**Background**

Owners and yards keep small, older marine engines running and need a sea water cooling pump that bolts straight on. The product is a self-priming flexible impeller pump, gear-driven from the engine's timing case. It draws sea water through a hull intake and pushes it through the engine. About 1,000 are needed a year.

**Goals**

- Deliver at least 25 L/min at 1,000 rpm against 0.7 bar, and run at up to 3,000 rpm.
- Prime itself from a dry start within 30 s.
- Work in either direction of rotation.
- Let the owner change the impeller and drain the pump for winter with hand tools, with the pump still on the engine.
- Keep sea water out of the engine's oil, even when a seal leaks.
- Cost no more than 160 dollars to make.

**Constraints**

Distances are from the engine's mounting face and the pump's shaft axis.

- Engine opening: 63.5 mm across, 15.9 mm deep.
- Five 5/16 in bolts, in mm right of and above the axis, seen from the pump's outer end: (-45.5, 10), (6.5, 48.5), (47, -7.5), (-24.5, -70), (19, -78).
- Engine gear: module 1.5, 20° pressure angle. The pump gear's pitch circle is 42 mm and its outer face lies 34.9 mm inside the mounting face.
- Pipes: two 19 mm ports facing up, 69.9 mm apart, 47.6 mm above the axis and 60.3 mm out from the mounting face. Each has two 5/16-18 UNC threads, 38.1 mm apart along the shaft.
- Nothing may reach more than 100 mm out from the mounting face.
- Mass: 2.3 kg at most, without pipes.
- Loads: 2 bar inside against a blocked outlet; 4 N m at the drive.
- Environment: sea water outside and inside, hot engine oil at the gear.

## Design

**What the engine fixes**

The engine sets the pilot, five bolts, the gear's pitch circle and both ports. With the ports centred 60.3 mm out, the pumping chamber has to lie around that plane. That leaves about 40 mm between engine and chamber for seals, drain and part of the bearing.

The worst loads are 4 N m at the gear and 2 bar in the chamber. On a 21 mm pitch radius, 4 N m is 190 N along the teeth, or 203 N with the 20° pressure angle. Two bar on a 57 × 31.6 mm impeller pushes it sideways with at most 360 N.

**Sweeping enough water**

The bore is 57 mm. A cam at its top bends the vanes, and its lift sets the flow. The pump sweeps the ring between bore and cam: with 6.5 mm of lift and 31.59 mm between the end faces, π(28.5² − 22²) × 31.59 = 32.6 mL a turn. At 1,000 rpm that is 32.6 L/min, which leaves 7.6 L/min for slip. A lift of 5 mm would be kinder to the rubber but sweeps only 25.8 mL, with almost nothing left for slip.

The impeller is neoprene with twelve straight vanes, so it works both ways round. It is 59 mm across, so the tips always press on the bore. The vanes taper from about 4 mm at the root to 2 mm and end in 2.6 mm beads. The 27 mm hub leaves 8.5 mm under the cam for the folded vanes.

A plain cam that stopped short of the ports would let the beads bulge into the 19 mm port openings. This cam runs 88° down each side as three fingers with two 6.5 mm slots between them. Water passes through the slots while the fingers carry the vanes past the ports. The fingers end in 0.2 mm edges on the bore. The solid middle is 22 mm wide, more than one vane pitch, so a vane always shuts the way back from outlet to inlet.

Casting the cam into the body would save a screw, but sand casting cannot form those edges, and they would be hard to mill inside the bore. The cam is therefore a separate phosphor bronze investment casting, milled on its seat and ramps and held by one M5 screw from above.

**An impeller on the free end**

A second bearing beyond the impeller would steady the shaft. It would need its own seal, about 8 mm, a 12 mm bearing and a 3 mm wall. From the chamber's outer face at 75.7 mm that ends at about 99 mm, using up the 100 mm allowed, and it would have to come off for every impeller change.

So the impeller overhangs one double-row 3203 bearing, 17 × 40 × 17.5 mm. The side load acts 61 mm from the bearing's middle, which makes 22 N m at 2 bar. The gear's 203 N, 29 mm to the other side, can add 6 N m. At the start of the shaft's 12.3 mm neck the lever is 23 mm, and the stress is 360 × 23 / 183 = 45 MPa. At the 15.2 mm ring groove it is 360 × 35.4 / 345 = 37 MPa, and where the 16 mm shaft meets its collar 360 × 49.9 / 402 = 45 MPa, before the sharp corners there count. The stress reverses every turn, so fatigue at all three places, with sea water on the neck, must be worked out before release.

The impeller slides on a 14-tooth spline through a brass insert and settles between a wear plate and the end cover. Undoing six M4 screws frees it, and slackening them drains the chamber.

**Two seals with daylight between them**

One seal between sea water and oil would pass any leak straight into the engine. Two seals with a closed room between them only delay it. Here a lip seal holds the oil 13 to 20 mm from the mounting face, and a carbon and ceramic face seal stops the water at 31.55 mm. Between them an 8 × 35 mm window goes right through the neck, open above and below, so a leak from either seal drops out and can be seen.

Raised bridges on both sides carry the chamber past the window. The neck is otherwise 44 mm across. Carrying the chamber's 66 mm barrel back to the flange would add some 50 cm³ of bronze, more than 0.4 kg.

**A gear without a key**

A key would add a slot in the shaft and a broached bore in the gear. The cost aim favours a press fit, if it holds. The seat is 16.045 h6 in a 16 H6 bore, at least 0.023 mm tight. Allowing 0.003 mm for smoothing, and treating the whole hub as thin as its 23 mm nose, the pressure is about 59 MPa. Over 22.9 mm of contact with friction of 0.06, the fit carries 0.06 × 59 × π × 16 × 22.9 × 8 = 33 N m, eight times the load.

The gear has 28 teeth, 9.5 mm wide, in case-hardened 16MnCr5. It is hobbed, and its bore is ground after hardening because the fit is the only drive.

**Casting the body, cutting the ends from sheet**

Milled from solid, the body needs a block of about 105 × 111 × 145 mm, or 15 kg of bronze. At 1,000 a year a sand casting in phosphor bronze is the cheaper way, with cores for bores, ports and the space between the ports. It asks for 1° of draft, rounded corners and stock on fitting faces. The chamber wall is 4.5 mm. Two bar stresses it by only 0.2 × 28.5 / 4.5 = 1.3 MPa, so casting, not strength, governs it. Pilot, bearing seat and lip seal seat are turned in one chucking, so the gear runs true to the engine.

Only a 4 mm band at the flange locates the pilot in the engine. Beyond it just the bearing seat's wall goes on, 48 mm across. A pilot of full width over all its 15.9 mm would add π/4 × (63.46² − 48²) × 11.9 = 16,100 mm³ of bronze, or 0.14 kg, and bring the pump to 2.42 kg, 0.12 kg too much. The wall is 4 mm thick, and 2.75 mm at the retaining ring's groove, which lies outside the bearing. Bent as a tube by the bearing's 28 N m, it sees 28,000 / 5,620 = 5 MPa. The bearing's ring also presses it out of round, which that sum leaves out and a test must show.

The cover and wear plate are flat, so both are laser cut from rolled bronze sheet, whose smooth face serves as the running face. The cover is 2.28 mm thick. Treated as freely supported on the 67.5 mm screw circle, it sees about 54 MPa at 2 bar; even soft phosphor bronze yields only at about 130 MPa.

The shaft is turned from phosphor bronze bar, its spline hobbed and its seats ground. The impeller is moulded to size over its insert. At 31.85 ± 0.15 mm wide it is squeezed by 0.11 to 0.41 mm, at the drawn depth. For the narrowest one to seal, errors in body, wear plate and gasket must total less than 0.11 mm.

**Bought parts and order of assembly**

Bearing, seals, retaining rings, washers and screws are standard items. The lip seal goes in first. The bearing is pressed on the shaft, and the shaft enters spline first from the engine side, with a sleeve to protect the lip. A ring locks the bearing. The gear is pressed on with the splined end supported, so the balls take none of the force, estimated at up to 23 kN.

From the other side follow the shaft ring, washer, ceramic ring, seal case, wear plate and cam. The impeller is twisted in, then plug, gasket and cover close the pump. For overhaul, the body's 24.5 mm throat strips the 26 mm ceramic ring off as the shaft is pressed out.

**Check against the brief**

- Flow: to be tested. The sweep is 32.6 mL a turn against 25 mL needed.
- Speed of 3,000 rpm, and priming within 30 s: to be tested.
- Either rotation: met; vanes and cam are symmetrical.
- Impeller change and draining on the engine: met, through six slotted screws.
- Water kept from the oil: met in layout, by the open window; to be tested with a leaking seal.
- Engine and pipe interfaces: met; the pilot is 63.46 mm in its 63.5 mm opening, and bolt holes, gear and ports are drawn as given.
- Reach: met at 88.9 mm, over the port flanges.
- Mass: not shown yet; the estimate is 2.28 kg against 2.3 kg, thanks to the cut-back pilot. A body cast 2 % too heavy would use up the difference, so a finished pump must be weighed, and the body lightened if it is over.
- 2 bar: wall and cover meet it by the sums above, and the face seal is rated at 5 bar. Tightness, and the bearing and its seat under up to 28 N m, are to be tested; the shaft's fatigue is open.
- 4 N m: met, with 33 N m at the gear's fit, 190 / (9.5 × 1.5 × 0.35) = 38 MPa in its teeth and 11 MPa of twist in the shaft's neck.
- Sea water and hot oil: not shown. The brass insert can lose zinc and needs a test; nitrile lip seals stand about 100 °C, so the buyer must state the oil's temperature.
- Cost: not costed; it must be priced against the 160 dollars. The keyless gear, sheet ends, single bearing and standard seals serve it.

Some weak spots stay open. The vane roots strain by an estimated 31 % on the cam, so the impeller is a wear part, with its life to be tested. The widest impeller may drag with about 0.8 N m. The lip seal runs on bronze, which wears sooner than steel; that wear must be measured. The gear has no puller holes and needs a split plate behind its teeth. The mounting bolts bear on a drafted face without spot faces, which the body still needs. The casting has thick places at the port roots and lower screw bosses, so the first one should be cut open there.

design.py (build123d, millimetres) builds the pieces and their assembly, and ends with product, the parts list, where each made piece names the folder of its shop programs. Its other words: bodies: what moves as one, the first standing still; joins: how the copies of a body hold; joints: a tree, each at 0 in the pose drawn; flexible: thin and springy; order: each copy with the way it comes from, and how far; show: about six seconds of the product at work; stands: false if it is held, hung or bolted down; mounted: what a wall, door or bench holds; bends: pressed aside as the other moves; part_of: the larger machine; yearly: how many are made in a year; spec: the ratings, loads, sizes and flows of such a product.

FILE: design.py
"""Gear-driven flexible impeller cooling water pump for a marine engine."""
import math
from functools import cache

from build123d import *


# The shaft runs along x. The mounting face is x = 0, the gear lies at -x and the cover at +x.
DRAFT = 1  # degrees, both ways from the body's parting at y = 0
CONE = 0.4  # draft of a ring-shaped face: how far it leans, in mm
EDGE, BLEND = 0.5, 2  # chamfer on machined edges, fillet in cast corners

# Mounting flange and pilot
PILOT_D, PILOT_L = 63.5 - 0.04, 15.9  # f7: it slides into the engine's 2.500 in opening
BAND_L, SEAT_WALL_D = 4, 48  # only a band at the flange locates; beyond it the bearing seat's wall goes on alone, to save mass
FLANGE_D, FLANGE_T = 98.5, 6.7
EARS = ((-45.5, 10), (6.5, 48.5), (47, -7.5))
EAR_R, EAR_BLEND = 9, 8
TAIL_END = ((-33, -77.5), (-2, -87.5), (26.5, -84.5))
TAIL_HOLES = ((-24.5, -70), (19, -78))
MOUNT_HOLE = 8.7  # for 5/16 in bolts

# Neck
NECK_D, NECK_BLEND, NECK_X = 44, 4, 16  # the blend into the flange ends before NECK_X
BRIDGE_D, BRIDGE_H, BRIDGE_X, BRIDGE_R, BRIDGE_EDGE = 50, 25, 18, 1.5, 1.2
WINDOW_X, WINDOW_L, WINDOW_W, WINDOW_R = 29, 8, 35, 2.5

# Chamber
CHAMBER_D, CHAMBER_X, CHAMBER_R = 66, 39.5, 3
BORE_D, FLOOR_X = 57, 42.6
RIM_D, RIM_T, RIM_X = 78, 3, 75.5
SCREWS, SCREW_CIRCLE = 6, 67.5
BOSS_D, BOSS_X, BOSS_R = 10, 64.5, 3
SCREW_D, SCREW_L, SCREW_CLEAR = 4, 8, 4.5  # M4
SCREW_HEAD, SCREW_SLOT = (7, 2.6), 1.2
SCREW_DRILL, SCREW_DRILL_L, SCREW_DRILL_TIP, SCREW_TAP_L = 3.3, 9.1, 0.6, 7.9  # the tap goes three pitches past the screw
CAM_PAD_D, CAM_PAD_H, CAM_PAD_Z = 12, 4.3, 34.3

# Ports: 3/4 in two-bolt flanges, 5/16-18 UNC
PORT_X, PORT_Y, PORT_Z = 60.3, 69.9 / 2, 47.6
PORT_D, PORT_OUTER_D, PORT_BEND_R, PORT_BEND_Z, PORT_BEND = 19, 28, 29, 36, 62
PORT_WEB_D, PORT_WEB_Y, PORT_WEB_Z = 27, 31, 20  # fills out the side of each port that faces the other
RIM_WEB = ((30, 1), (40, 10.5), (40, 36), (20, 36), (20, 1))  # fills the gap between a port and the rim
OVAL_W, OVAL_END_R, OVAL_T = 33, 9.5, 9.5
STUD_SPACING, STUD_D, STUD_PITCH, STUD_MOUTH = 38.1, 7.94, 25.4 / 18, 8.6

# Cover, gasket and wear plate
COVER_T, GASKET_T, GASKET_SQUEEZE = 2.28, 0.25, 0.04
COVER_X = RIM_X + GASKET_T - GASKET_SQUEEZE  # the screws squeeze the gasket by a sixth
WEAR_D, WEAR_T, WEAR_HOLE = BORE_D - 0.4, 1.52, 19
WEAR_SLOT_W, WEAR_SLOT_R = 3, 18  # narrower than a vane; it wets and drains the seal past the impeller's hub
LUG_W, LUG_L, LUG_R, LUG_PLAY = 3, 1, 24, 0.6  # the cam's lug in the wear plate's notch

# Cam
CAM_X, CAM_PLAY = FLOOR_X + WEAR_T, 0.05  # it ends level with the rim, against the gasket
CAM_L = RIM_X - CAM_X - CAM_PLAY
CAM_LIFT = 6.5  # sweeps 32.6 mL a turn, and leaves room for the folded vanes
CAM_TIP = 0.2  # the fingers run out into the bore in a feather edge
CAM_DWELL, CAM_SPAN = 20, 88  # degrees each side of the top: the fingers bridge the ports and land on the bore
CAM_SCREW_AT = CAM_L / 2 - 3  # off the middle, so that the cam fits one way round only
CAM_SLOT_W, CAM_SLOT_PITCH, CAM_LAND = 6.5, 12, 22
CAM_SCREW_D, CAM_SCREW_L, CAM_SCREW_CLEAR, CAM_SCREW_HEAD = 5, 12, 5.5, (8.5, 3.3)  # M5
CAM_WASHER_D, CAM_WASHER_T = 9, 1

# Impeller
# Neoprene of 75 Shore A. It delivers at 0.69 bar; at 1.6 to 2 bar the vanes fold and let the water slip back.
IMPELLER_D, IMPELLER_W, HUB_D = BORE_D + 2, 31.85, 27  # both ends are moulded to size: width +-0.15, end squeeze 0.11 to 0.41
IMPELLER_X = (CAM_X + COVER_X - IMPELLER_W) / 2  # squeezed evenly between wear plate and cover
VANES, VANE_ROOT, VANE_NECK, VANE_BEAD, VANE_BLEND = 12, 4.2, 2, 2.6, 1.5
INSERT_D, RECESS_D, RECESS_L = 20, 18, 3.5  # the insert's outside is knurled and primed for the bond, and drawn plain
INSERT_MOUTH = 16.6  # countersunk at both ends, to find the shaft while the cam pushes the impeller aside
INSERT_L = IMPELLER_W - 2 * RECESS_L
INSERT_X = IMPELLER_X + RECESS_L
PLUG_D, PLUG_L, PLUG_WALL = RECESS_D + 0.8, 3, 1.8

# Bearing and seals
BEARING_D, BEARING_OD, BEARING_W, BEARING_X = 17, 40, 17.5, -10  # double-row 3203
BEARING_BORE = BEARING_OD - 0.02  # N7
RACE_D = 24.4  # over the inner ring
BORE_RING_T, BORE_GROOVE_D, BORE_GROOVE_W = 1.75, 42.5, 1.85  # DIN 472 40 x 1.75
SHOULDER_X = BEARING_X + BEARING_W
RELIEF_D, RELIEF_X = 35, 11  # clears the inner ring
LIP_OD, LIP_W, LIP_X = 30, 7, 20  # DIN 3760 16 x 30 x 7
THROAT_D = 24.5  # passes the circlip, and strips the ceramic off when the shaft is pressed out
SEAL_OD, SEAL_L, CARBON_L = 32, 8, 3
SEAL_STOP_D = 28  # a shoulder takes the water's thrust on the seal's case
LIP_FIT, SEAL_FIT = 0.2, 0.08  # the seals are sold this much larger than their H8 bores
CERAMIC_D, CERAMIC_L = 26, 5
CUP_D, CUP_L, CUP_GRIP = 19.5, 4.5, 0.5  # the rubber cup in the ceramic ring
SEAL_X = FLOOR_X - SEAL_L - 0.05  # the case ends just under the wear plate
CERAMIC_X = SEAL_X - CARBON_L - CERAMIC_L
WASHER_D, WASHER_T = 22, 1  # DIN 988 16 x 22 x 1
SHAFT_RING_T, SHAFT_GROOVE_D, SHAFT_GROOVE_W = 1, 15.2, 1.1  # DIN 471 16 x 1
SHAFT_RING_X = CERAMIC_X - WASHER_T - SHAFT_RING_T

# Gear and shaft
GEAR_MODULE, GEAR_TEETH, GEAR_W, GEAR_X, GEAR_BACKLASH = 1.5, 28, 9.5, -34.9, 0.1
GEAR_D, GEAR_L = GEAR_MODULE * (GEAR_TEETH + 2), BEARING_X - GEAR_X
GEAR_BORE, GEAR_HUB_D, GEAR_HUB_L, GEAR_NOSE_D, GEAR_BLEND = 16, 35, 19, 23, 1.5
SHAFT_D, GEAR_SEAT_D, BEARING_SEAT_D = 16, GEAR_BORE + 0.045, BEARING_D + 0.01  # all ground h6; the keyless gear has an H6 bore and drives by its fit
COLLAR_D, COLLAR_L = 21, 2.5
SPLINE_MODULE, SPLINE_ANGLE, SPLINE_TEETH = 25.4 / 24, 30, 14  # 5/8 in ANSI B92.1, 24/48 pitch, side fit
SPLINE_D, SPLINE_BORE, SPLINE_BORE_ROOT = (SPLINE_MODULE * (SPLINE_TEETH + k) for k in (1, -1, 1.35))
SPLINE_TOOTH, SPLINE_ROOT = math.pi * SPLINE_MODULE / 2, 12.36  # the hob cuts the root deeper than the standard's 12.7
SPLINE_PLAY, SPLINE_LEAD = 0.1, 2
RUNOUT_D, RUNOUT_R = 12.3, 1.5  # room for the hob to run out
RAMP_X, RAMP_ANGLE = 33, 25  # leads the seals on to their seats
RUNOUT_X = RAMP_X + (SHAFT_D - RUNOUT_D) / 2 / math.tan(math.radians(RAMP_ANGLE))
SPLINE_X, SHAFT_END_X = INSERT_X - RUNOUT_R, INSERT_X + INSERT_L - 0.5
LEAD_L = 1.5  # lead-in of the press fits


def polar(r, angle):
    return r * math.cos(math.radians(angle)), r * math.sin(math.radians(angle))


MOUNT_HOLES = EARS + TAIL_HOLES
SCREW_HOLES = [polar(SCREW_CIRCLE / 2, 360 * k / SCREWS) for k in range(SCREWS)]
STUD_HOLES = [(PORT_X + a * STUD_SPACING / 2, b * PORT_Y) for b in (-1, 1) for a in (-1, 1)]
CAM_SCREW_X = CAM_X + CAM_SCREW_AT
SLOPE = math.tan(math.radians(DRAFT))

# (radius, x) of the turned faces
ENGINE_BORES = [
    (BEARING_BORE / 2 + EDGE, -PILOT_L), (BEARING_BORE / 2, -PILOT_L + EDGE), (BEARING_BORE / 2, SHOULDER_X),
    (RELIEF_D / 2, SHOULDER_X), (RELIEF_D / 2, RELIEF_X), (LIP_OD / 2 + EDGE, RELIEF_X), (LIP_OD / 2, RELIEF_X + 3 * EDGE),
    (LIP_OD / 2, LIP_X), (THROAT_D / 2, LIP_X), (THROAT_D / 2, WINDOW_X)]
WATER_BORES = [
    (BORE_D / 2 + EDGE, RIM_X), (BORE_D / 2, RIM_X - EDGE), (BORE_D / 2, FLOOR_X), (SEAL_OD / 2 + EDGE, FLOOR_X), (SEAL_OD / 2, FLOOR_X - EDGE),
    (SEAL_OD / 2, SEAL_X), (SEAL_STOP_D / 2, SEAL_X), (SEAL_STOP_D / 2, WINDOW_X)]


def turned(points, plane=Plane.XZ):
    """A solid from (radius, height) points, about the plane's y axis. A third number rounds that corner."""
    with BuildPart() as part:
        with BuildSketch(plane) as section:
            with BuildLine():
                Polyline(*[point[:2] for point in points], close=True)
            make_face()
            for r, h, corner in [point for point in points if len(point) > 2]:
                fillet(section.vertices().sort_by_distance((r, h))[0], corner)
        revolve(axis=Axis(plane.origin, plane.y_dir))
    return part.part


def about_shaft(points):
    """A solid from (radius, x) points that start and end off the shaft's axis."""
    return turned([(0, points[0][1]), *points, (0, points[-1][1])], Plane.YX)


def drafted(x0, x1, reach=100):
    """The room between two faces across the shaft, which lean in from the parting."""
    lean = min(reach * SLOPE, (x1 - x0) / 3)
    with BuildPart() as slab:
        with BuildSketch():
            Polygon((x0, 0), (x0 + lean, -lean / SLOPE), (x1 - lean, -lean / SLOPE), (x1, 0), (x1 - lean, lean / SLOPE), (x0 + lean, lean / SLOPE), align=None)
        extrude(amount=reach, both=True)
    return slab.part


def involute_teeth(module, teeth, pressure_angle, tooth, root_d, tip_d):
    """Outline of teeth that are tooth thick on the pitch circle, with one on +x."""
    angle, pitch_r, root, tip = math.radians(pressure_angle), module * teeth / 2, root_d / 2, tip_d / 2
    base = pitch_r * math.cos(angle)

    def half(r):
        roll = math.acos(min(base / r, 1))
        return math.degrees(tooth / (2 * pitch_r) + math.tan(angle) - angle - math.tan(roll) + roll)

    start = max(base, root)
    radii = [start + (tip - start) * k / 4 for k in range(5)]
    foot = half(start) + (math.degrees(0.2 * module / root) if root < base else 0)
    with BuildSketch() as outline:
        with BuildLine():
            for k in range(teeth):
                a, b = 360 * k / teeth, 360 * (k + 1) / teeth
                for side in (-1, 1):
                    Spline(*[polar(r, a + side * half(r)) for r in radii])
                    if root < base:
                        TangentArc(polar(base, a + side * half(base)), polar(root, a + side * foot), tangent=polar(-1, a + side * half(base)))
                ThreePointArc(polar(tip, a - half(tip)), polar(tip, a), polar(tip, a + half(tip)))
                ThreePointArc(polar(root, a + foot), polar(root, (a + b) / 2), polar(root, b - foot))
        make_face()
    return outline.sketch


@cache
def flange_outline():
    left, right = (polar(FLANGE_D / 2, math.degrees(math.atan2(z, y) + math.copysign(math.acos(FLANGE_D / 2 / math.hypot(y, z)), y)))
                   for y, z in TAIL_END[::2])  # the tail's sides are tangent to the round
    with BuildSketch() as outline:
        with BuildLine():
            ThreePointArc(right, (0, FLANGE_D / 2), left)
            Line(left, TAIL_END[0])
            ThreePointArc(*TAIL_END)
            Line(TAIL_END[-1], right)
        make_face()
        fillet(outline.vertices().sort_by(Axis.Y)[:2], EAR_R)
        with Locations(*[Location((*ear, 0), math.degrees(math.atan2(-ear[1], -ear[0]))) for ear in EARS]):
            Circle(EAR_R)
        fillet([v for v in outline.vertices() if min(math.dist((v.X, v.Y), ear) for ear in EARS) < EAR_R + 0.01], EAR_BLEND)
    return outline.sketch


def oval():
    """A two-bolt port flange."""
    lean = math.degrees(math.asin((OVAL_W / 2 - OVAL_END_R) / (STUD_SPACING / 2)))
    (ax, ay), (bx, by) = polar(OVAL_W / 2, 90 - lean), polar(OVAL_END_R, 90 - lean)
    bx += STUD_SPACING / 2
    with BuildSketch() as outline:
        with BuildLine():
            for s in (-1, 1):
                ThreePointArc((-ax, s * ay), (0, s * OVAL_W / 2), (ax, s * ay))
                ThreePointArc((s * bx, by), (s * (STUD_SPACING / 2 + OVAL_END_R), 0), (s * bx, -by))
                Line((s * ax, ay), (s * bx, by))
                Line((s * ax, -ay), (s * bx, -by))
        make_face()
    return outline.sketch


def elbows(d, top):
    """The two port bends, of diameter d, from the height top down into the chamber."""
    with BuildPart() as pair:
        for side in (-1, 1):
            with BuildSketch(Plane.XY.offset(PORT_BEND_Z)) as mouth:
                with Locations(Location((PORT_X, side * PORT_Y, 0), -90 * side)):
                    Circle(d / 2)
            revolve(axis=Axis((0, side * (PORT_Y - PORT_BEND_R), PORT_BEND_Z), (-side, 0, 0)), revolution_arc=PORT_BEND)
            extrude(mouth.sketch, top - PORT_BEND_Z, dir=(0, 0, 1))
    return pair.part


def window(reach):
    """The drain room between the two seals, open above and below."""
    with BuildPart() as room:
        with BuildSketch():
            with Locations((WINDOW_X, 0)):
                RectangleRounded(WINDOW_L, WINDOW_W, WINDOW_R)
        extrude(amount=reach, both=True)
        add(drafted(WINDOW_X - WINDOW_L / 2, WINDOW_X + WINDOW_L / 2), mode=Mode.INTERSECT)
    return room.part


def radius(edge):
    """How far the middle of an edge lies from the shaft's axis."""
    return math.hypot((edge @ 0.5).Y, (edge @ 0.5).Z)


def port_flanges(top):
    with BuildPart() as flanges:
        with BuildSketch(Plane.XY.offset(top)):
            with Locations((PORT_X, -PORT_Y), (PORT_X, PORT_Y)):
                add(oval())
        extrude(amount=-2 * OVAL_T)
        add(drafted(PORT_Z - OVAL_T - PORT_Y * SLOPE, 2 * PORT_Z), rotation=(0, -90, 0), mode=Mode.INTERSECT)
    return flanges.part


def bridges():
    """The two raised pads that carry the chamber past the windows."""
    with BuildPart() as pair:
        add(about_shaft([(NECK_D / 2 - 1, BRIDGE_X - CONE), (BRIDGE_D / 2, BRIDGE_X + CONE, BRIDGE_R), (BRIDGE_D / 2, CHAMBER_X - 2 * CONE, BLEND),
                         (BORE_D / 2 + 1, CHAMBER_X + CONE), (BORE_D / 2 + 1, FLOOR_X)]))
        add(drafted(-BRIDGE_H / 2 - CONE, BRIDGE_H / 2 + CONE), rotation=(0, -90, 0), mode=Mode.INTERSECT)
        fillet([e for e in pair.edges() if min(abs(e.center().Y), abs(e.center().Z)) > BRIDGE_H / 2 - CONE and e.center().X < CHAMBER_X + CONE], BRIDGE_EDGE)
    return pair.part


def screw_bosses():
    with BuildPart() as bosses:
        with BuildSketch(Plane.YZ.offset(BOSS_X)):
            with Locations(*SCREW_HOLES[:4]):
                Circle(BOSS_D / 2)
            with BuildLine(mode=Mode.PRIVATE) as link:
                SagittaArc(*SCREW_HOLES[4:], -BLEND)
            SlotArc(link.edge(), BOSS_D)  # the lowest two are joined so that they draw
        extrude(amount=RIM_X - BOSS_X)
        fillet(bosses.edges().group_by(Axis.X)[0], BOSS_R)
    return bosses.part


@cache
def casting():
    """The outside of the body from the neck to the cover, solid."""
    with BuildPart() as outside:
        # neck and chamber, with the ports blended in
        add(about_shaft([(NECK_D / 2, NECK_X), (NECK_D / 2, CHAMBER_X - CONE, BLEND), (CHAMBER_D / 2, CHAMBER_X, CHAMBER_R), (CHAMBER_D / 2, RIM_X + 10)]))
        add(elbows(PORT_OUTER_D, PORT_Z))
        fillet([e for e in outside.edges(Select.LAST) if abs(radius(e) - CHAMBER_D / 2) < 0.01 and e.geom_type == GeomType.BSPLINE], BLEND)
        add(port_flanges(PORT_Z))
        fillet([e for e in outside.edges(Select.LAST).filter_by(GeomType.ELLIPSE) if abs(e.length - math.pi * PORT_OUTER_D) < 1], BLEND - 0.5)
        # the cover's rim, and the webs from it to the ports
        add(about_shaft([(CHAMBER_D / 2 - 1, RIM_X - RIM_T - 2 * BLEND), (CHAMBER_D / 2, RIM_X - RIM_T - CONE, BLEND), (RIM_D / 2, RIM_X - RIM_T), (RIM_D / 2, RIM_X)]))
        add(about_shaft([(RIM_D / 2, RIM_X), (RIM_D / 2, 2 * RIM_X)]), mode=Mode.SUBTRACT)
        with BuildSketch(Plane.YZ.offset(PORT_X)):
            Polygon(*RIM_WEB, align=None)
            mirror(about=Plane.YZ)
            Circle(RIM_D / 2, mode=Mode.INTERSECT)
        extrude(amount=RIM_X - PORT_X)
        # the ports' inner sides run down flush from their flanges
        with BuildSketch(Plane.XY.offset(PORT_Z)):
            with Locations((PORT_X, -PORT_WEB_Y)):
                Circle(PORT_WEB_D / 2)
            with Locations((PORT_X, -PORT_Y)):
                add(oval(), mode=Mode.INTERSECT)
            mirror(about=Plane.XZ)
        extrude(amount=PORT_WEB_Z - PORT_Z)
        add(screw_bosses())
        add(bridges())
        with Locations((CAM_SCREW_X, 0, CAM_PAD_Z)):
            Cone(CAM_PAD_D / 2 + 3 * BLEND, CAM_PAD_D / 2, CAM_PAD_H, align=(Align.CENTER, Align.CENTER, Align.MAX))
    return outside.part


def flange(outline, back):
    """The mounting flange from x = back, with the root of the neck."""
    with BuildPart() as plate:
        with BuildSketch(Plane.YZ.offset(back)):
            add(outline)
        extrude(amount=FLANGE_T + 1 - back)
        add(drafted(-FLANGE_T, FLANGE_T), mode=Mode.INTERSECT)
        skirt = NECK_D / 2 + 3 * NECK_BLEND
        add(about_shaft([(skirt, 0), (skirt, FLANGE_T - 1), (NECK_D / 2, FLANGE_T + 0.5, NECK_BLEND), (NECK_D / 2, NECK_X)]))
    return plate.part


def make_body():
    with BuildPart() as body:
        add(casting())
        add(flange(flange_outline(), 0))
        add(about_shaft([(SEAT_WALL_D / 2 - EDGE, -PILOT_L), (SEAT_WALL_D / 2, EDGE - PILOT_L), (SEAT_WALL_D / 2, -BAND_L, BLEND),
                         (PILOT_D / 2 - EDGE, -BAND_L), (PILOT_D / 2, EDGE - BAND_L), (PILOT_D / 2, 0)]))
        add(elbows(PORT_D, PORT_Z), mode=Mode.SUBTRACT)
        add(window(NECK_D), mode=Mode.SUBTRACT)
        add(about_shaft(ENGINE_BORES), mode=Mode.SUBTRACT)
        add(about_shaft(WATER_BORES), mode=Mode.SUBTRACT)
        add(about_shaft([(BORE_GROOVE_D / 2, BEARING_X - BORE_GROOVE_W), (BORE_GROOVE_D / 2, BEARING_X)]), mode=Mode.SUBTRACT)
        with BuildSketch(Plane.YZ):
            with Locations(*MOUNT_HOLES):
                Circle(MOUNT_HOLE / 2)
        extrude(amount=FLANGE_T, mode=Mode.SUBTRACT)
        with Locations(*[Plane.YZ.offset(RIM_X) * Pos(*hole) for hole in SCREW_HOLES]):
            CounterSinkHole(SCREW_D / 2, SCREW_CLEAR / 2, SCREW_TAP_L, 90)
            add(turned([(0, 0), (SCREW_DRILL / 2, 0), (SCREW_DRILL / 2, -SCREW_DRILL_L), (0, -SCREW_DRILL_L - SCREW_DRILL_TIP)]), mode=Mode.SUBTRACT)
        with Locations(*[(x, y, PORT_Z) for x, y in STUD_HOLES]):
            CounterSinkHole(STUD_D / 2, STUD_MOUTH / 2, OVAL_T + 1, 90)
        with Locations((CAM_SCREW_X, 0, CAM_PAD_Z)):
            Hole(CAM_SCREW_CLEAR / 2, CAM_PAD_Z - BORE_D / 2 + 1)
    return body.part


def make_cover():
    with BuildPart() as cover:
        with BuildSketch():
            Circle(RIM_D / 2)
            with Locations(*SCREW_HOLES):
                Circle(SCREW_CLEAR / 2, mode=Mode.SUBTRACT)
        extrude(amount=COVER_T)
    return cover.part


@cache
def cam_outline(stock=0):
    """The cam seen from the cover: a dwell at the top, and a ramp that runs out into the bore at each side. Its casting has stock on both faces."""
    seat, dwell = BORE_D / 2 + stock, BORE_D / 2 - CAM_LIFT - stock
    with BuildSketch() as outline:
        with BuildLine():
            ThreePointArc(polar(seat, 90 - CAM_SPAN), (0, seat), polar(seat, 90 + CAM_SPAN))
            ThreePointArc(polar(dwell, 90 - CAM_DWELL), (0, dwell), polar(dwell, 90 + CAM_DWELL))
            for s in (-1, 1):
                tip = polar(dwell + CAM_LIFT - CAM_TIP, 90 + s * CAM_SPAN)
                TangentArc(polar(dwell, 90 + s * CAM_DWELL), tip, tangent=polar(s, 180 + s * CAM_DWELL))
                Line(tip, polar(seat, 90 + s * CAM_SPAN))
        make_face()
    return outline.sketch


def make_gasket():
    with BuildPart() as gasket:
        with BuildSketch():
            Circle(RIM_D / 2)
            Circle(BORE_D / 2, mode=Mode.SUBTRACT)
            add(cam_outline())  # it covers the cam's end too
            with Locations(*SCREW_HOLES):
                Circle(SCREW_CLEAR / 2, mode=Mode.SUBTRACT)
        extrude(amount=GASKET_T)
    return gasket.part

def cam_comb(start, end, stock=0):
    """The cam from start to end, with the slots between its fingers."""
    with BuildPart() as comb:
        with BuildSketch(Plane.XY.offset(start)):
            add(cam_outline(stock))
        extrude(amount=end - start)
        with BuildSketch(Plane.XZ):
            with Locations(*[(s * (CAM_LAND + BORE_D) / 2, (CAM_L + t * CAM_SLOT_PITCH) / 2) for s in (-1, 1) for t in (-1, 1)]):
                SlotOverall(BORE_D, CAM_SLOT_W)
        extrude(amount=BORE_D, both=True, mode=Mode.SUBTRACT)
    return comb.part

def make_cam():
    with BuildPart() as cam:
        add(cam_comb(0, CAM_L))
        with BuildSketch():
            with Locations((0, LUG_R + BORE_D / 2)):
                SlotOverall(BORE_D, LUG_W, rotation=90)
            Circle(BORE_D / 2, mode=Mode.INTERSECT)
        extrude(amount=-LUG_L)
        with Locations(Plane.ZX.offset(BORE_D / 2) * Pos(CAM_SCREW_AT, 0)):
            Hole(CAM_SCREW_D / 2, BORE_D / 2)
    return cam.part


def make_wear_plate():
    with BuildPart() as plate:
        with BuildSketch():
            Circle(WEAR_D / 2)
            Circle(WEAR_HOLE / 2, mode=Mode.SUBTRACT)
            with Locations((0, -WEAR_SLOT_R / 2)):
                SlotOverall(WEAR_SLOT_R, WEAR_SLOT_W, rotation=90, mode=Mode.SUBTRACT)
            with Locations((0, LUG_R + BORE_D / 2)):
                SlotOverall(BORE_D + LUG_PLAY, LUG_W + LUG_PLAY, rotation=90, mode=Mode.SUBTRACT)
        extrude(amount=WEAR_T)
    return plate.part


@cache
def impeller_outline():
    """The vanes as moulded."""
    bead = (IMPELLER_D - VANE_BEAD) / 2
    with BuildSketch() as vane:
        Polygon((HUB_D / 2 - 1, -VANE_ROOT / 2), (bead, -VANE_NECK / 2), (bead, VANE_NECK / 2), (HUB_D / 2 - 1, VANE_ROOT / 2), align=None)
        with Locations((bead, 0)):
            Circle(VANE_BEAD / 2)
    with BuildSketch() as outline:
        Circle(HUB_D / 2)
        with PolarLocations(0, VANES, start_angle=180 / VANES):
            add(vane.sketch)
        fillet([v for v in outline.vertices() if abs(math.hypot(v.X, v.Y) - HUB_D / 2) < 0.01 and abs(v.Y) > 0.01], VANE_BLEND)
    return outline.sketch


def make_impeller():
    with BuildPart() as impeller:
        with BuildSketch():
            add(impeller_outline())
            Circle(RECESS_D / 2, mode=Mode.SUBTRACT)
        extrude(amount=IMPELLER_W / 2, both=True)
        Cylinder(INSERT_D / 2, INSERT_L, mode=Mode.SUBTRACT)
    return impeller.part


@cache
def spline_hole():
    return involute_teeth(SPLINE_MODULE, SPLINE_TEETH, SPLINE_ANGLE, SPLINE_TOOTH + SPLINE_PLAY, SPLINE_BORE, SPLINE_BORE_ROOT)


def make_insert():
    with BuildPart() as insert:
        with BuildSketch():
            Circle(INSERT_D / 2)
            add(spline_hole(), mode=Mode.SUBTRACT)
        extrude(amount=INSERT_L)
        with Locations(Plane.XY, -Plane.XY.offset(INSERT_L)):
            Cone(INSERT_MOUTH / 2, 0, INSERT_MOUTH / 2, align=(Align.CENTER, Align.CENTER, Align.MIN), mode=Mode.SUBTRACT)
    return insert.part


def make_plug():
    with BuildPart() as plug:
        Cylinder(PLUG_D / 2, PLUG_L, align=(Align.CENTER, Align.CENTER, Align.MIN))
        chamfer(plug.edges().sort_by(Axis.Z)[0], EDGE)
        with BuildSketch():
            Circle(PLUG_D / 2 - PLUG_WALL)
        extrude(amount=PLUG_L - PLUG_WALL, taper=10, mode=Mode.SUBTRACT)
    return plug.part


# (radius, x) from the collar to the splined end, and from the gear's end to the collar
SHAFT_FRONT = [
    (COLLAR_D / 2, SHOULDER_X + COLLAR_L), (SHAFT_D / 2, SHOULDER_X + COLLAR_L), (SHAFT_D / 2, RAMP_X), (RUNOUT_D / 2, RUNOUT_X, RUNOUT_R),
    (RUNOUT_D / 2, INSERT_X, RUNOUT_R), (SPLINE_D / 2, INSERT_X), (SPLINE_D / 2, SHAFT_END_X - SPLINE_LEAD), (SPLINE_D / 2 - SPLINE_LEAD, SHAFT_END_X)]
SHAFT_BACK = [
    (GEAR_SEAT_D / 2 - EDGE, GEAR_X), (GEAR_SEAT_D / 2, GEAR_X + LEAD_L), (GEAR_SEAT_D / 2, BEARING_X),
    (BEARING_SEAT_D / 2, BEARING_X + LEAD_L / 2), (BEARING_SEAT_D / 2, SHOULDER_X), (COLLAR_D / 2, SHOULDER_X)]


def make_shaft():
    with BuildPart() as shaft:
        add(turned([(0, GEAR_X), *SHAFT_BACK, *SHAFT_FRONT, (0, SHAFT_END_X)]))
        with BuildSketch(Plane.XY.offset(SHAFT_RING_X)):
            Circle(SHAFT_D)
            Circle(SHAFT_GROOVE_D / 2, mode=Mode.SUBTRACT)
        extrude(amount=SHAFT_GROOVE_W, mode=Mode.SUBTRACT)
        with BuildSketch(Plane.XY.offset(SPLINE_X)):
            Circle(SHAFT_D)
            add(involute_teeth(SPLINE_MODULE, SPLINE_TEETH, SPLINE_ANGLE, SPLINE_TOOTH, SPLINE_ROOT, SPLINE_BORE_ROOT), mode=Mode.SUBTRACT)
        extrude(amount=SHAFT_END_X - SPLINE_X, mode=Mode.SUBTRACT)
    return shaft.part


def make_gear():
    with BuildPart() as gear:
        add(turned([
            (GEAR_BORE / 2, EDGE), (GEAR_BORE / 2 + EDGE, 0), (GEAR_D / 2 - EDGE, 0), (GEAR_D / 2, EDGE), (GEAR_D / 2, GEAR_W - EDGE), (GEAR_D / 2 - EDGE, GEAR_W),
            (GEAR_HUB_D / 2, GEAR_W, GEAR_BLEND), (GEAR_HUB_D / 2, GEAR_HUB_L - EDGE), (GEAR_HUB_D / 2 - EDGE, GEAR_HUB_L), (GEAR_NOSE_D / 2, GEAR_HUB_L, GEAR_BLEND),
            (GEAR_NOSE_D / 2, GEAR_L - EDGE), (GEAR_NOSE_D / 2 - EDGE, GEAR_L), (GEAR_BORE / 2 + EDGE, GEAR_L), (GEAR_BORE / 2, GEAR_L - EDGE)]))
        with BuildSketch():
            Circle(GEAR_D)
            add(involute_teeth(GEAR_MODULE, GEAR_TEETH, 20, math.pi * GEAR_MODULE / 2 - GEAR_BACKLASH, GEAR_D - 4.5 * GEAR_MODULE, GEAR_D + EDGE), mode=Mode.SUBTRACT)
        extrude(amount=GEAR_W, mode=Mode.SUBTRACT)
    return gear.part


# Bought parts

def make_slotted_screw(d, length, head_d, head_h):
    """ISO 1207 cheese head."""
    with BuildPart() as screw:
        Cylinder(head_d / 2, head_h, align=(Align.CENTER, Align.CENTER, Align.MIN))
        fillet(screw.edges().sort_by(Axis.Z)[-1], head_h / 3)
        Cylinder(d / 2, length, align=(Align.CENTER, Align.CENTER, Align.MAX))
        chamfer(screw.edges().sort_by(Axis.Z)[0], d / 10)
        with Locations((0, 0, head_h)):
            Box(head_d, SCREW_SLOT, head_h, mode=Mode.SUBTRACT)
    return screw.part


def make_ring(bore, outside, width, edge=0):
    with BuildPart() as ring:
        with BuildSketch():
            Circle(outside / 2)
            Circle(bore / 2, mode=Mode.SUBTRACT)
        extrude(amount=width)
        if edge:
            chamfer(ring.edges().filter_by(GeomType.CIRCLE), edge)
    return ring.part


def make_lip_seal():
    r, h = SHAFT_D / 2, (LIP_OD + LIP_FIT - SHAFT_D) / 2
    case = [(0.93, 0), (1, 0.1), (1, 0.9), (0.93, 1), (0.76, 1), (0.72, 0.95), (0.72, 0.28)]
    lip = [(0.3, 0.28), (0.25, 0.42), (0.3, 0.56), (0.3, 0.76), (0.36, 0.8), (0.36, 0.88), (0.3, 0.95), (0.23, 0.95), (0, 0.72), (0.205, 0.28), (0.22, 0)]
    with BuildPart() as seal:
        add(turned([(r + a * h, b * LIP_W) for a, b in case + lip]))
        with Locations((0, 0, 0.66 * LIP_W)):
            Torus(r + 0.34 * h, 0.07 * LIP_W)  # garter spring
    return seal.part


def make_seal_case():
    """The still half of the face seal: case, bellows and spring, with the carbon nose at its working length."""
    bore, nose, case = SHAFT_D / 2 + 1, CERAMIC_D / 2 - 1.5, (SEAL_OD + SEAL_FIT) / 2
    return turned([(bore, -CARBON_L), (nose, -CARBON_L), (nose, 0), (case - EDGE, 0), (case, EDGE), (case, SEAL_L), (bore, SEAL_L)])


def make_circlip(groove_d, thickness, way, lug, back, hole, gap):
    """As it sits in its groove. It stands out from the groove's floor inward (way -1) or outward (way 1)."""
    seat = groove_d / 2
    rims = sorted([(seat, 0), (seat + way * 0.8 * back, way * 0.2 * back)])
    eye = seat + way * lug / 2
    with BuildPart() as ring:
        with BuildSketch():
            for (r, y), mode in zip(rims[::-1], (Mode.ADD, Mode.SUBTRACT)):
                with Locations((0, y)):
                    Circle(r, mode=mode)
            with Locations(*[polar(eye, -90 + s * math.degrees((gap + lug) / (2 * eye))) for s in (-1, 1)]):
                Circle(0.49 * lug)
                Circle(hole / 2, mode=Mode.SUBTRACT)
            Rectangle(gap, groove_d, align=(Align.CENTER, Align.MAX), mode=Mode.SUBTRACT)
        extrude(amount=thickness)
    return ring.part


AXIS_Z = -flange_outline().bounding_box().min.Y


def on_axis(x):
    return Location(Plane.YZ.offset(x).shift_origin((x, 0, AXIS_Z)))


if __name__ == "__main__":
    cover_screw = make_slotted_screw(SCREW_D, SCREW_L, *SCREW_HEAD)
    assembly = Compound(children=[
        Location((0, 0, AXIS_Z)) * make_body(),  # Body-1
        on_axis(LIP_X) * Rot(180, 0, 0) * make_lip_seal(),  # Lip seal-1
        on_axis(0) * make_shaft(),  # Shaft-1
        on_axis(BEARING_X) * make_ring(BEARING_D, RACE_D, BEARING_W, EDGE),  # Bearing inner ring-1
        on_axis(BEARING_X) * make_ring(RACE_D + 0.1, BEARING_OD, BEARING_W, EDGE),  # Bearing outer ring-1
        on_axis(BEARING_X - BORE_RING_T) * make_circlip(BORE_GROOVE_D, BORE_RING_T, -1, lug=5.8, back=3.9, hole=2.5, gap=7),  # Bore circlip-1
        on_axis(GEAR_X) * make_gear(),  # Drive gear-1
        on_axis(SHAFT_RING_X) * make_circlip(SHAFT_GROOVE_D, SHAFT_RING_T, 1, lug=3.7, back=2.2, hole=1.7, gap=3.2),  # Shaft circlip-1
        on_axis(CERAMIC_X - WASHER_T) * make_ring(SHAFT_D + 0.1, WASHER_D, WASHER_T),  # Seal washer-1
        on_axis(CERAMIC_X) * make_ring(SHAFT_D - CUP_GRIP, CUP_D, CUP_L),  # Seat cup-1
        on_axis(CERAMIC_X) * make_ring(CUP_D, CERAMIC_D, CERAMIC_L, EDGE / 2),  # Seal seat-1
        on_axis(SEAL_X) * make_seal_case(),  # Seal case-1
        on_axis(FLOOR_X) * make_wear_plate(),  # Wear plate-1
        on_axis(CAM_X) * make_cam(),  # Cam-1
        Location((CAM_SCREW_X, 0, AXIS_Z + CAM_PAD_Z)) * make_ring(CAM_SCREW_D + 0.2, CAM_WASHER_D, CAM_WASHER_T),  # Sealing ring-1
        Location((CAM_SCREW_X, 0, AXIS_Z + CAM_PAD_Z + CAM_WASHER_T)) * make_slotted_screw(CAM_SCREW_D, CAM_SCREW_L, *CAM_SCREW_HEAD),  # Cam screw-1
        on_axis(INSERT_X) * make_insert(),  # Impeller insert-1
        on_axis(IMPELLER_X + IMPELLER_W / 2) * make_impeller(),  # Impeller-1
        on_axis(INSERT_X + INSERT_L) * make_plug(),  # Spline plug-1
        on_axis(RIM_X) * make_gasket(),  # Gasket-1
        on_axis(COVER_X) * make_cover(),  # End cover-1
        *[on_axis(COVER_X + COVER_T) * Location((*hole, 0), 60) * cover_screw for hole in SCREW_HOLES],  # Cover screw
    ])


def port_mouth(side):
    return [PORT_X, side * PORT_Y, round(AXIS_Z + PORT_Z - 2, 1)]


def cell(side):
    y, z = polar((HUB_D + BORE_D) / 4, 360 / VANES)
    return [PORT_X, round(side * y, 1), round(AXIS_Z + z, 1)]


ENGINE_SIDE, COVER_SIDE, ABOVE = [-1, 0, 0], [1, 0, 0], [0, 0, 1]
BEARING = "double-row angular contact ball bearing 3203 C3, open, 17 x 40 x 17.5"
FACE_SEAL = "mechanical face seal 16 x 32, sprung carbon on ceramic, nitrile bellows, 13.5 free and 11 fitted, 5 bar"

product = {
    "name": "Gear-driven flexible impeller cooling water pump",
    "yearly": 1000,
    "pieces": {
        "Body": {"folder": "body", "material": "phosphor bronze", "finish": "bronze"},
        "End cover": {"folder": "end_cover", "material": "phosphor bronze", "finish": "bronze"},
        "Gasket": {"folder": "gasket", "material": "card", "finish": "dark grey card"},  # treated gasket paper
        "Wear plate": {"folder": "wear_plate", "material": "phosphor bronze", "finish": "bronze"},
        "Cam": {"folder": "cam", "material": "phosphor bronze", "finish": "bronze"},
        "Impeller": {"folder": "impeller", "material": "rubber CR", "finish": "black rubber"},
        "Impeller insert": {"folder": "impeller_insert", "material": "brass C360", "finish": "brass"},
        "Spline plug": {"folder": "spline_plug", "material": "rubber CR", "finish": "black rubber"},
        "Shaft": {"folder": "shaft", "material": "phosphor bronze", "finish": "bronze"},
        "Drive gear": {"folder": "drive_gear", "material": "case-hardening steel 16MnCr5", "finish": "steel"},
        "Bearing inner ring": {"bought": BEARING, "material": "bearing steel 100Cr6", "finish": "steel", "grams": 31},
        "Bearing outer ring": {"bought": BEARING, "material": "bearing steel 100Cr6", "finish": "steel", "grams": 65},  # with the balls and cage
        "Lip seal": {"bought": "rotary shaft seal DIN 3760 A 16 x 30 x 7, nbr", "material": "rubber NBR", "finish": "black rubber", "grams": 7.5},  # on a steel shell
        "Seal case": {"bought": FACE_SEAL, "material": "stainless steel 316", "finish": "stainless steel", "grams": 14},  # with its carbon and bellows
        "Seal seat": {"bought": FACE_SEAL, "material": "ceramic", "finish": "white ceramic", "grams": 5},
        "Seat cup": {"bought": FACE_SEAL, "material": "rubber NBR", "finish": "black rubber", "grams": 0.6},
        "Seal washer": {"bought": "shim ring DIN 988 16 x 22 x 1, stainless A4", "material": "stainless steel 316", "finish": "stainless steel", "grams": 1.4},
        "Bore circlip": {"bought": "bore circlip DIN 472 40 x 1.75, groove 42.5 x 1.85", "material": "spring steel", "finish": "blackened spring steel", "grams": 5, "flexible": True},
        "Shaft circlip": {"bought": "shaft circlip DIN 471 16 x 1, groove 15.2 x 1.1, stainless", "material": "stainless spring steel 301", "finish": "stainless steel", "grams": 0.8, "flexible": True},
        "Sealing ring": {"bought": "flat sealing ring DIN 7603 5 x 9 x 1, copper, for M5", "material": "copper", "finish": "copper", "grams": 0.4},
        "Cam screw": {"bought": "slotted cheese head screw ISO 1207 M5 x 12, bronze, with locking patch", "material": "phosphor bronze", "finish": "bronze", "grams": 3.2,
                      "threads": [{"male": True, "d": CAM_SCREW_D, "pitch": 0.8, "from": [0, 0, 0], "to": [0, 0, -CAM_SCREW_L]}]},
        "Cover screw": {"bought": "slotted cheese head screw ISO 1207 M4 x 8, bronze, with locking patch", "material": "phosphor bronze", "finish": "bronze", "grams": 1.4,
                        "threads": [{"male": True, "d": SCREW_D, "pitch": 0.7, "from": [0, 0, 0], "to": [0, 0, -SCREW_L]}]},
    },
    "bodies": {
        "housing": ["Body-1"],
        # The impeller turns with the shaft but is free to slide on its spline
        "rotor": ["Shaft-1", "Bearing inner ring-1", "Drive gear-1", "Shaft circlip-1", "Seal washer-1", "Seat cup-1", "Seal seat-1", "Impeller insert-1", "Impeller-1", "Spline plug-1"],
    },
    "joins": [
        ["Lip seal-1", "Body-1", "press"], ["Bearing outer ring-1", "Body-1", "press"], ["Seal case-1", "Body-1", "press"],  # the case with sealant
        ["Bearing inner ring-1", "Shaft-1", "press"], ["Drive gear-1", "Shaft-1", "press"], ["Seat cup-1", "Shaft-1", "press"], ["Seal seat-1", "Seat cup-1", "press"],
        ["Impeller-1", "Impeller insert-1", "overmould"], ["Spline plug-1", "Impeller-1", "press"],
    ],
    "joints": [{"name": "shaft", "type": "hinge", "on": "housing", "moves": "rotor", "at": [BEARING_X + BEARING_W / 2, 0, AXIS_Z], "axis": [1, 0, 0]}],
    "bends": [["Impeller-1", "Cam-1"], ["Impeller-1", "Body-1"]],  # cam and bore bend the vanes back, which are drawn straight
    "order": [
        {"put": ["Body-1"]},
        {"put": ["Lip seal-1"], "from": ENGINE_SIDE, "travel": 45},
        {"group": "spindle", "steps": [{"put": ["Shaft-1"]}, {"put": ["Bearing inner ring-1", "Bearing outer ring-1"], "from": ENGINE_SIDE, "travel": 50}]},
        {"put": ["@spindle"], "from": ENGINE_SIDE, "travel": 95},  # a fitting sleeve keeps spline and groove off the seal's lip
        {"put": ["Bore circlip-1"], "from": ENGINE_SIDE, "travel": 35},
        {"put": ["Drive gear-1"], "from": ENGINE_SIDE, "travel": 35},  # oiled, up to 23 kN, with the splined end backed up, so that the balls take none of it
        {"put": ["Shaft circlip-1"], "from": COVER_SIDE, "travel": 70},
        {"put": ["Seal washer-1"], "from": COVER_SIDE, "travel": 70},
        {"put": ["Seal seat-1", "Seat cup-1"], "from": COVER_SIDE, "travel": 70},
        {"put": ["Seal case-1"], "from": COVER_SIDE, "travel": 65},
        {"put": ["Wear plate-1"], "from": COVER_SIDE, "travel": 55},
        {"put": ["Cam-1"], "path": [[0, 0, -0.2], [55, 0, 0]]},  # it goes in low, with sealant on its top, and its screw draws it up
        {"put": ["Sealing ring-1"], "from": ABOVE, "travel": 25},
        {"put": ["Cam screw-1"], "from": ABOVE, "travel": 35},
        {"group": "impeller", "steps": [{"put": ["Impeller insert-1"]}, {"put": ["Impeller-1"], "from": COVER_SIDE, "travel": 35}]},  # moulded over it, not slid on
        {"put": ["@impeller"], "from": COVER_SIDE, "travel": 55},  # twisted in, so that the vanes fold
        {"put": ["Spline plug-1"], "from": COVER_SIDE, "travel": 25},
        {"put": ["Gasket-1"], "from": COVER_SIDE, "travel": 25},
        {"put": ["End cover-1"], "from": COVER_SIDE, "travel": 25},
        {"put": [f"Cover screw-{k + 1}" for k in range(SCREWS)], "from": COVER_SIDE, "travel": 25},
    ],
    "show": [{"move": {"shaft": 720}, "seconds": 6, "steady": True}],
    "spec": {
        "size": [123.8, 111.1, None],
        "grams": 2300,
        "mates": [["Body-1", "5/16-18"]],
        "loads": [{"joint": "shaft", "newton_metres": 4}, {"in": "Body-1", "bar": 2}],
        # One flow from port to port, carried round in shut cells between the vanes; given as its suction and its discharge
        "flows": [{"of": "sea water", "bar": 2, "in": port_mouth(-1), "out": cell(-1)}, {"of": "sea water", "bar": 2, "in": cell(1), "out": port_mouth(1)}],
    },
    "stands": False,
    "mounted": ["Body-1"],
    "part_of": "marine engine",
}
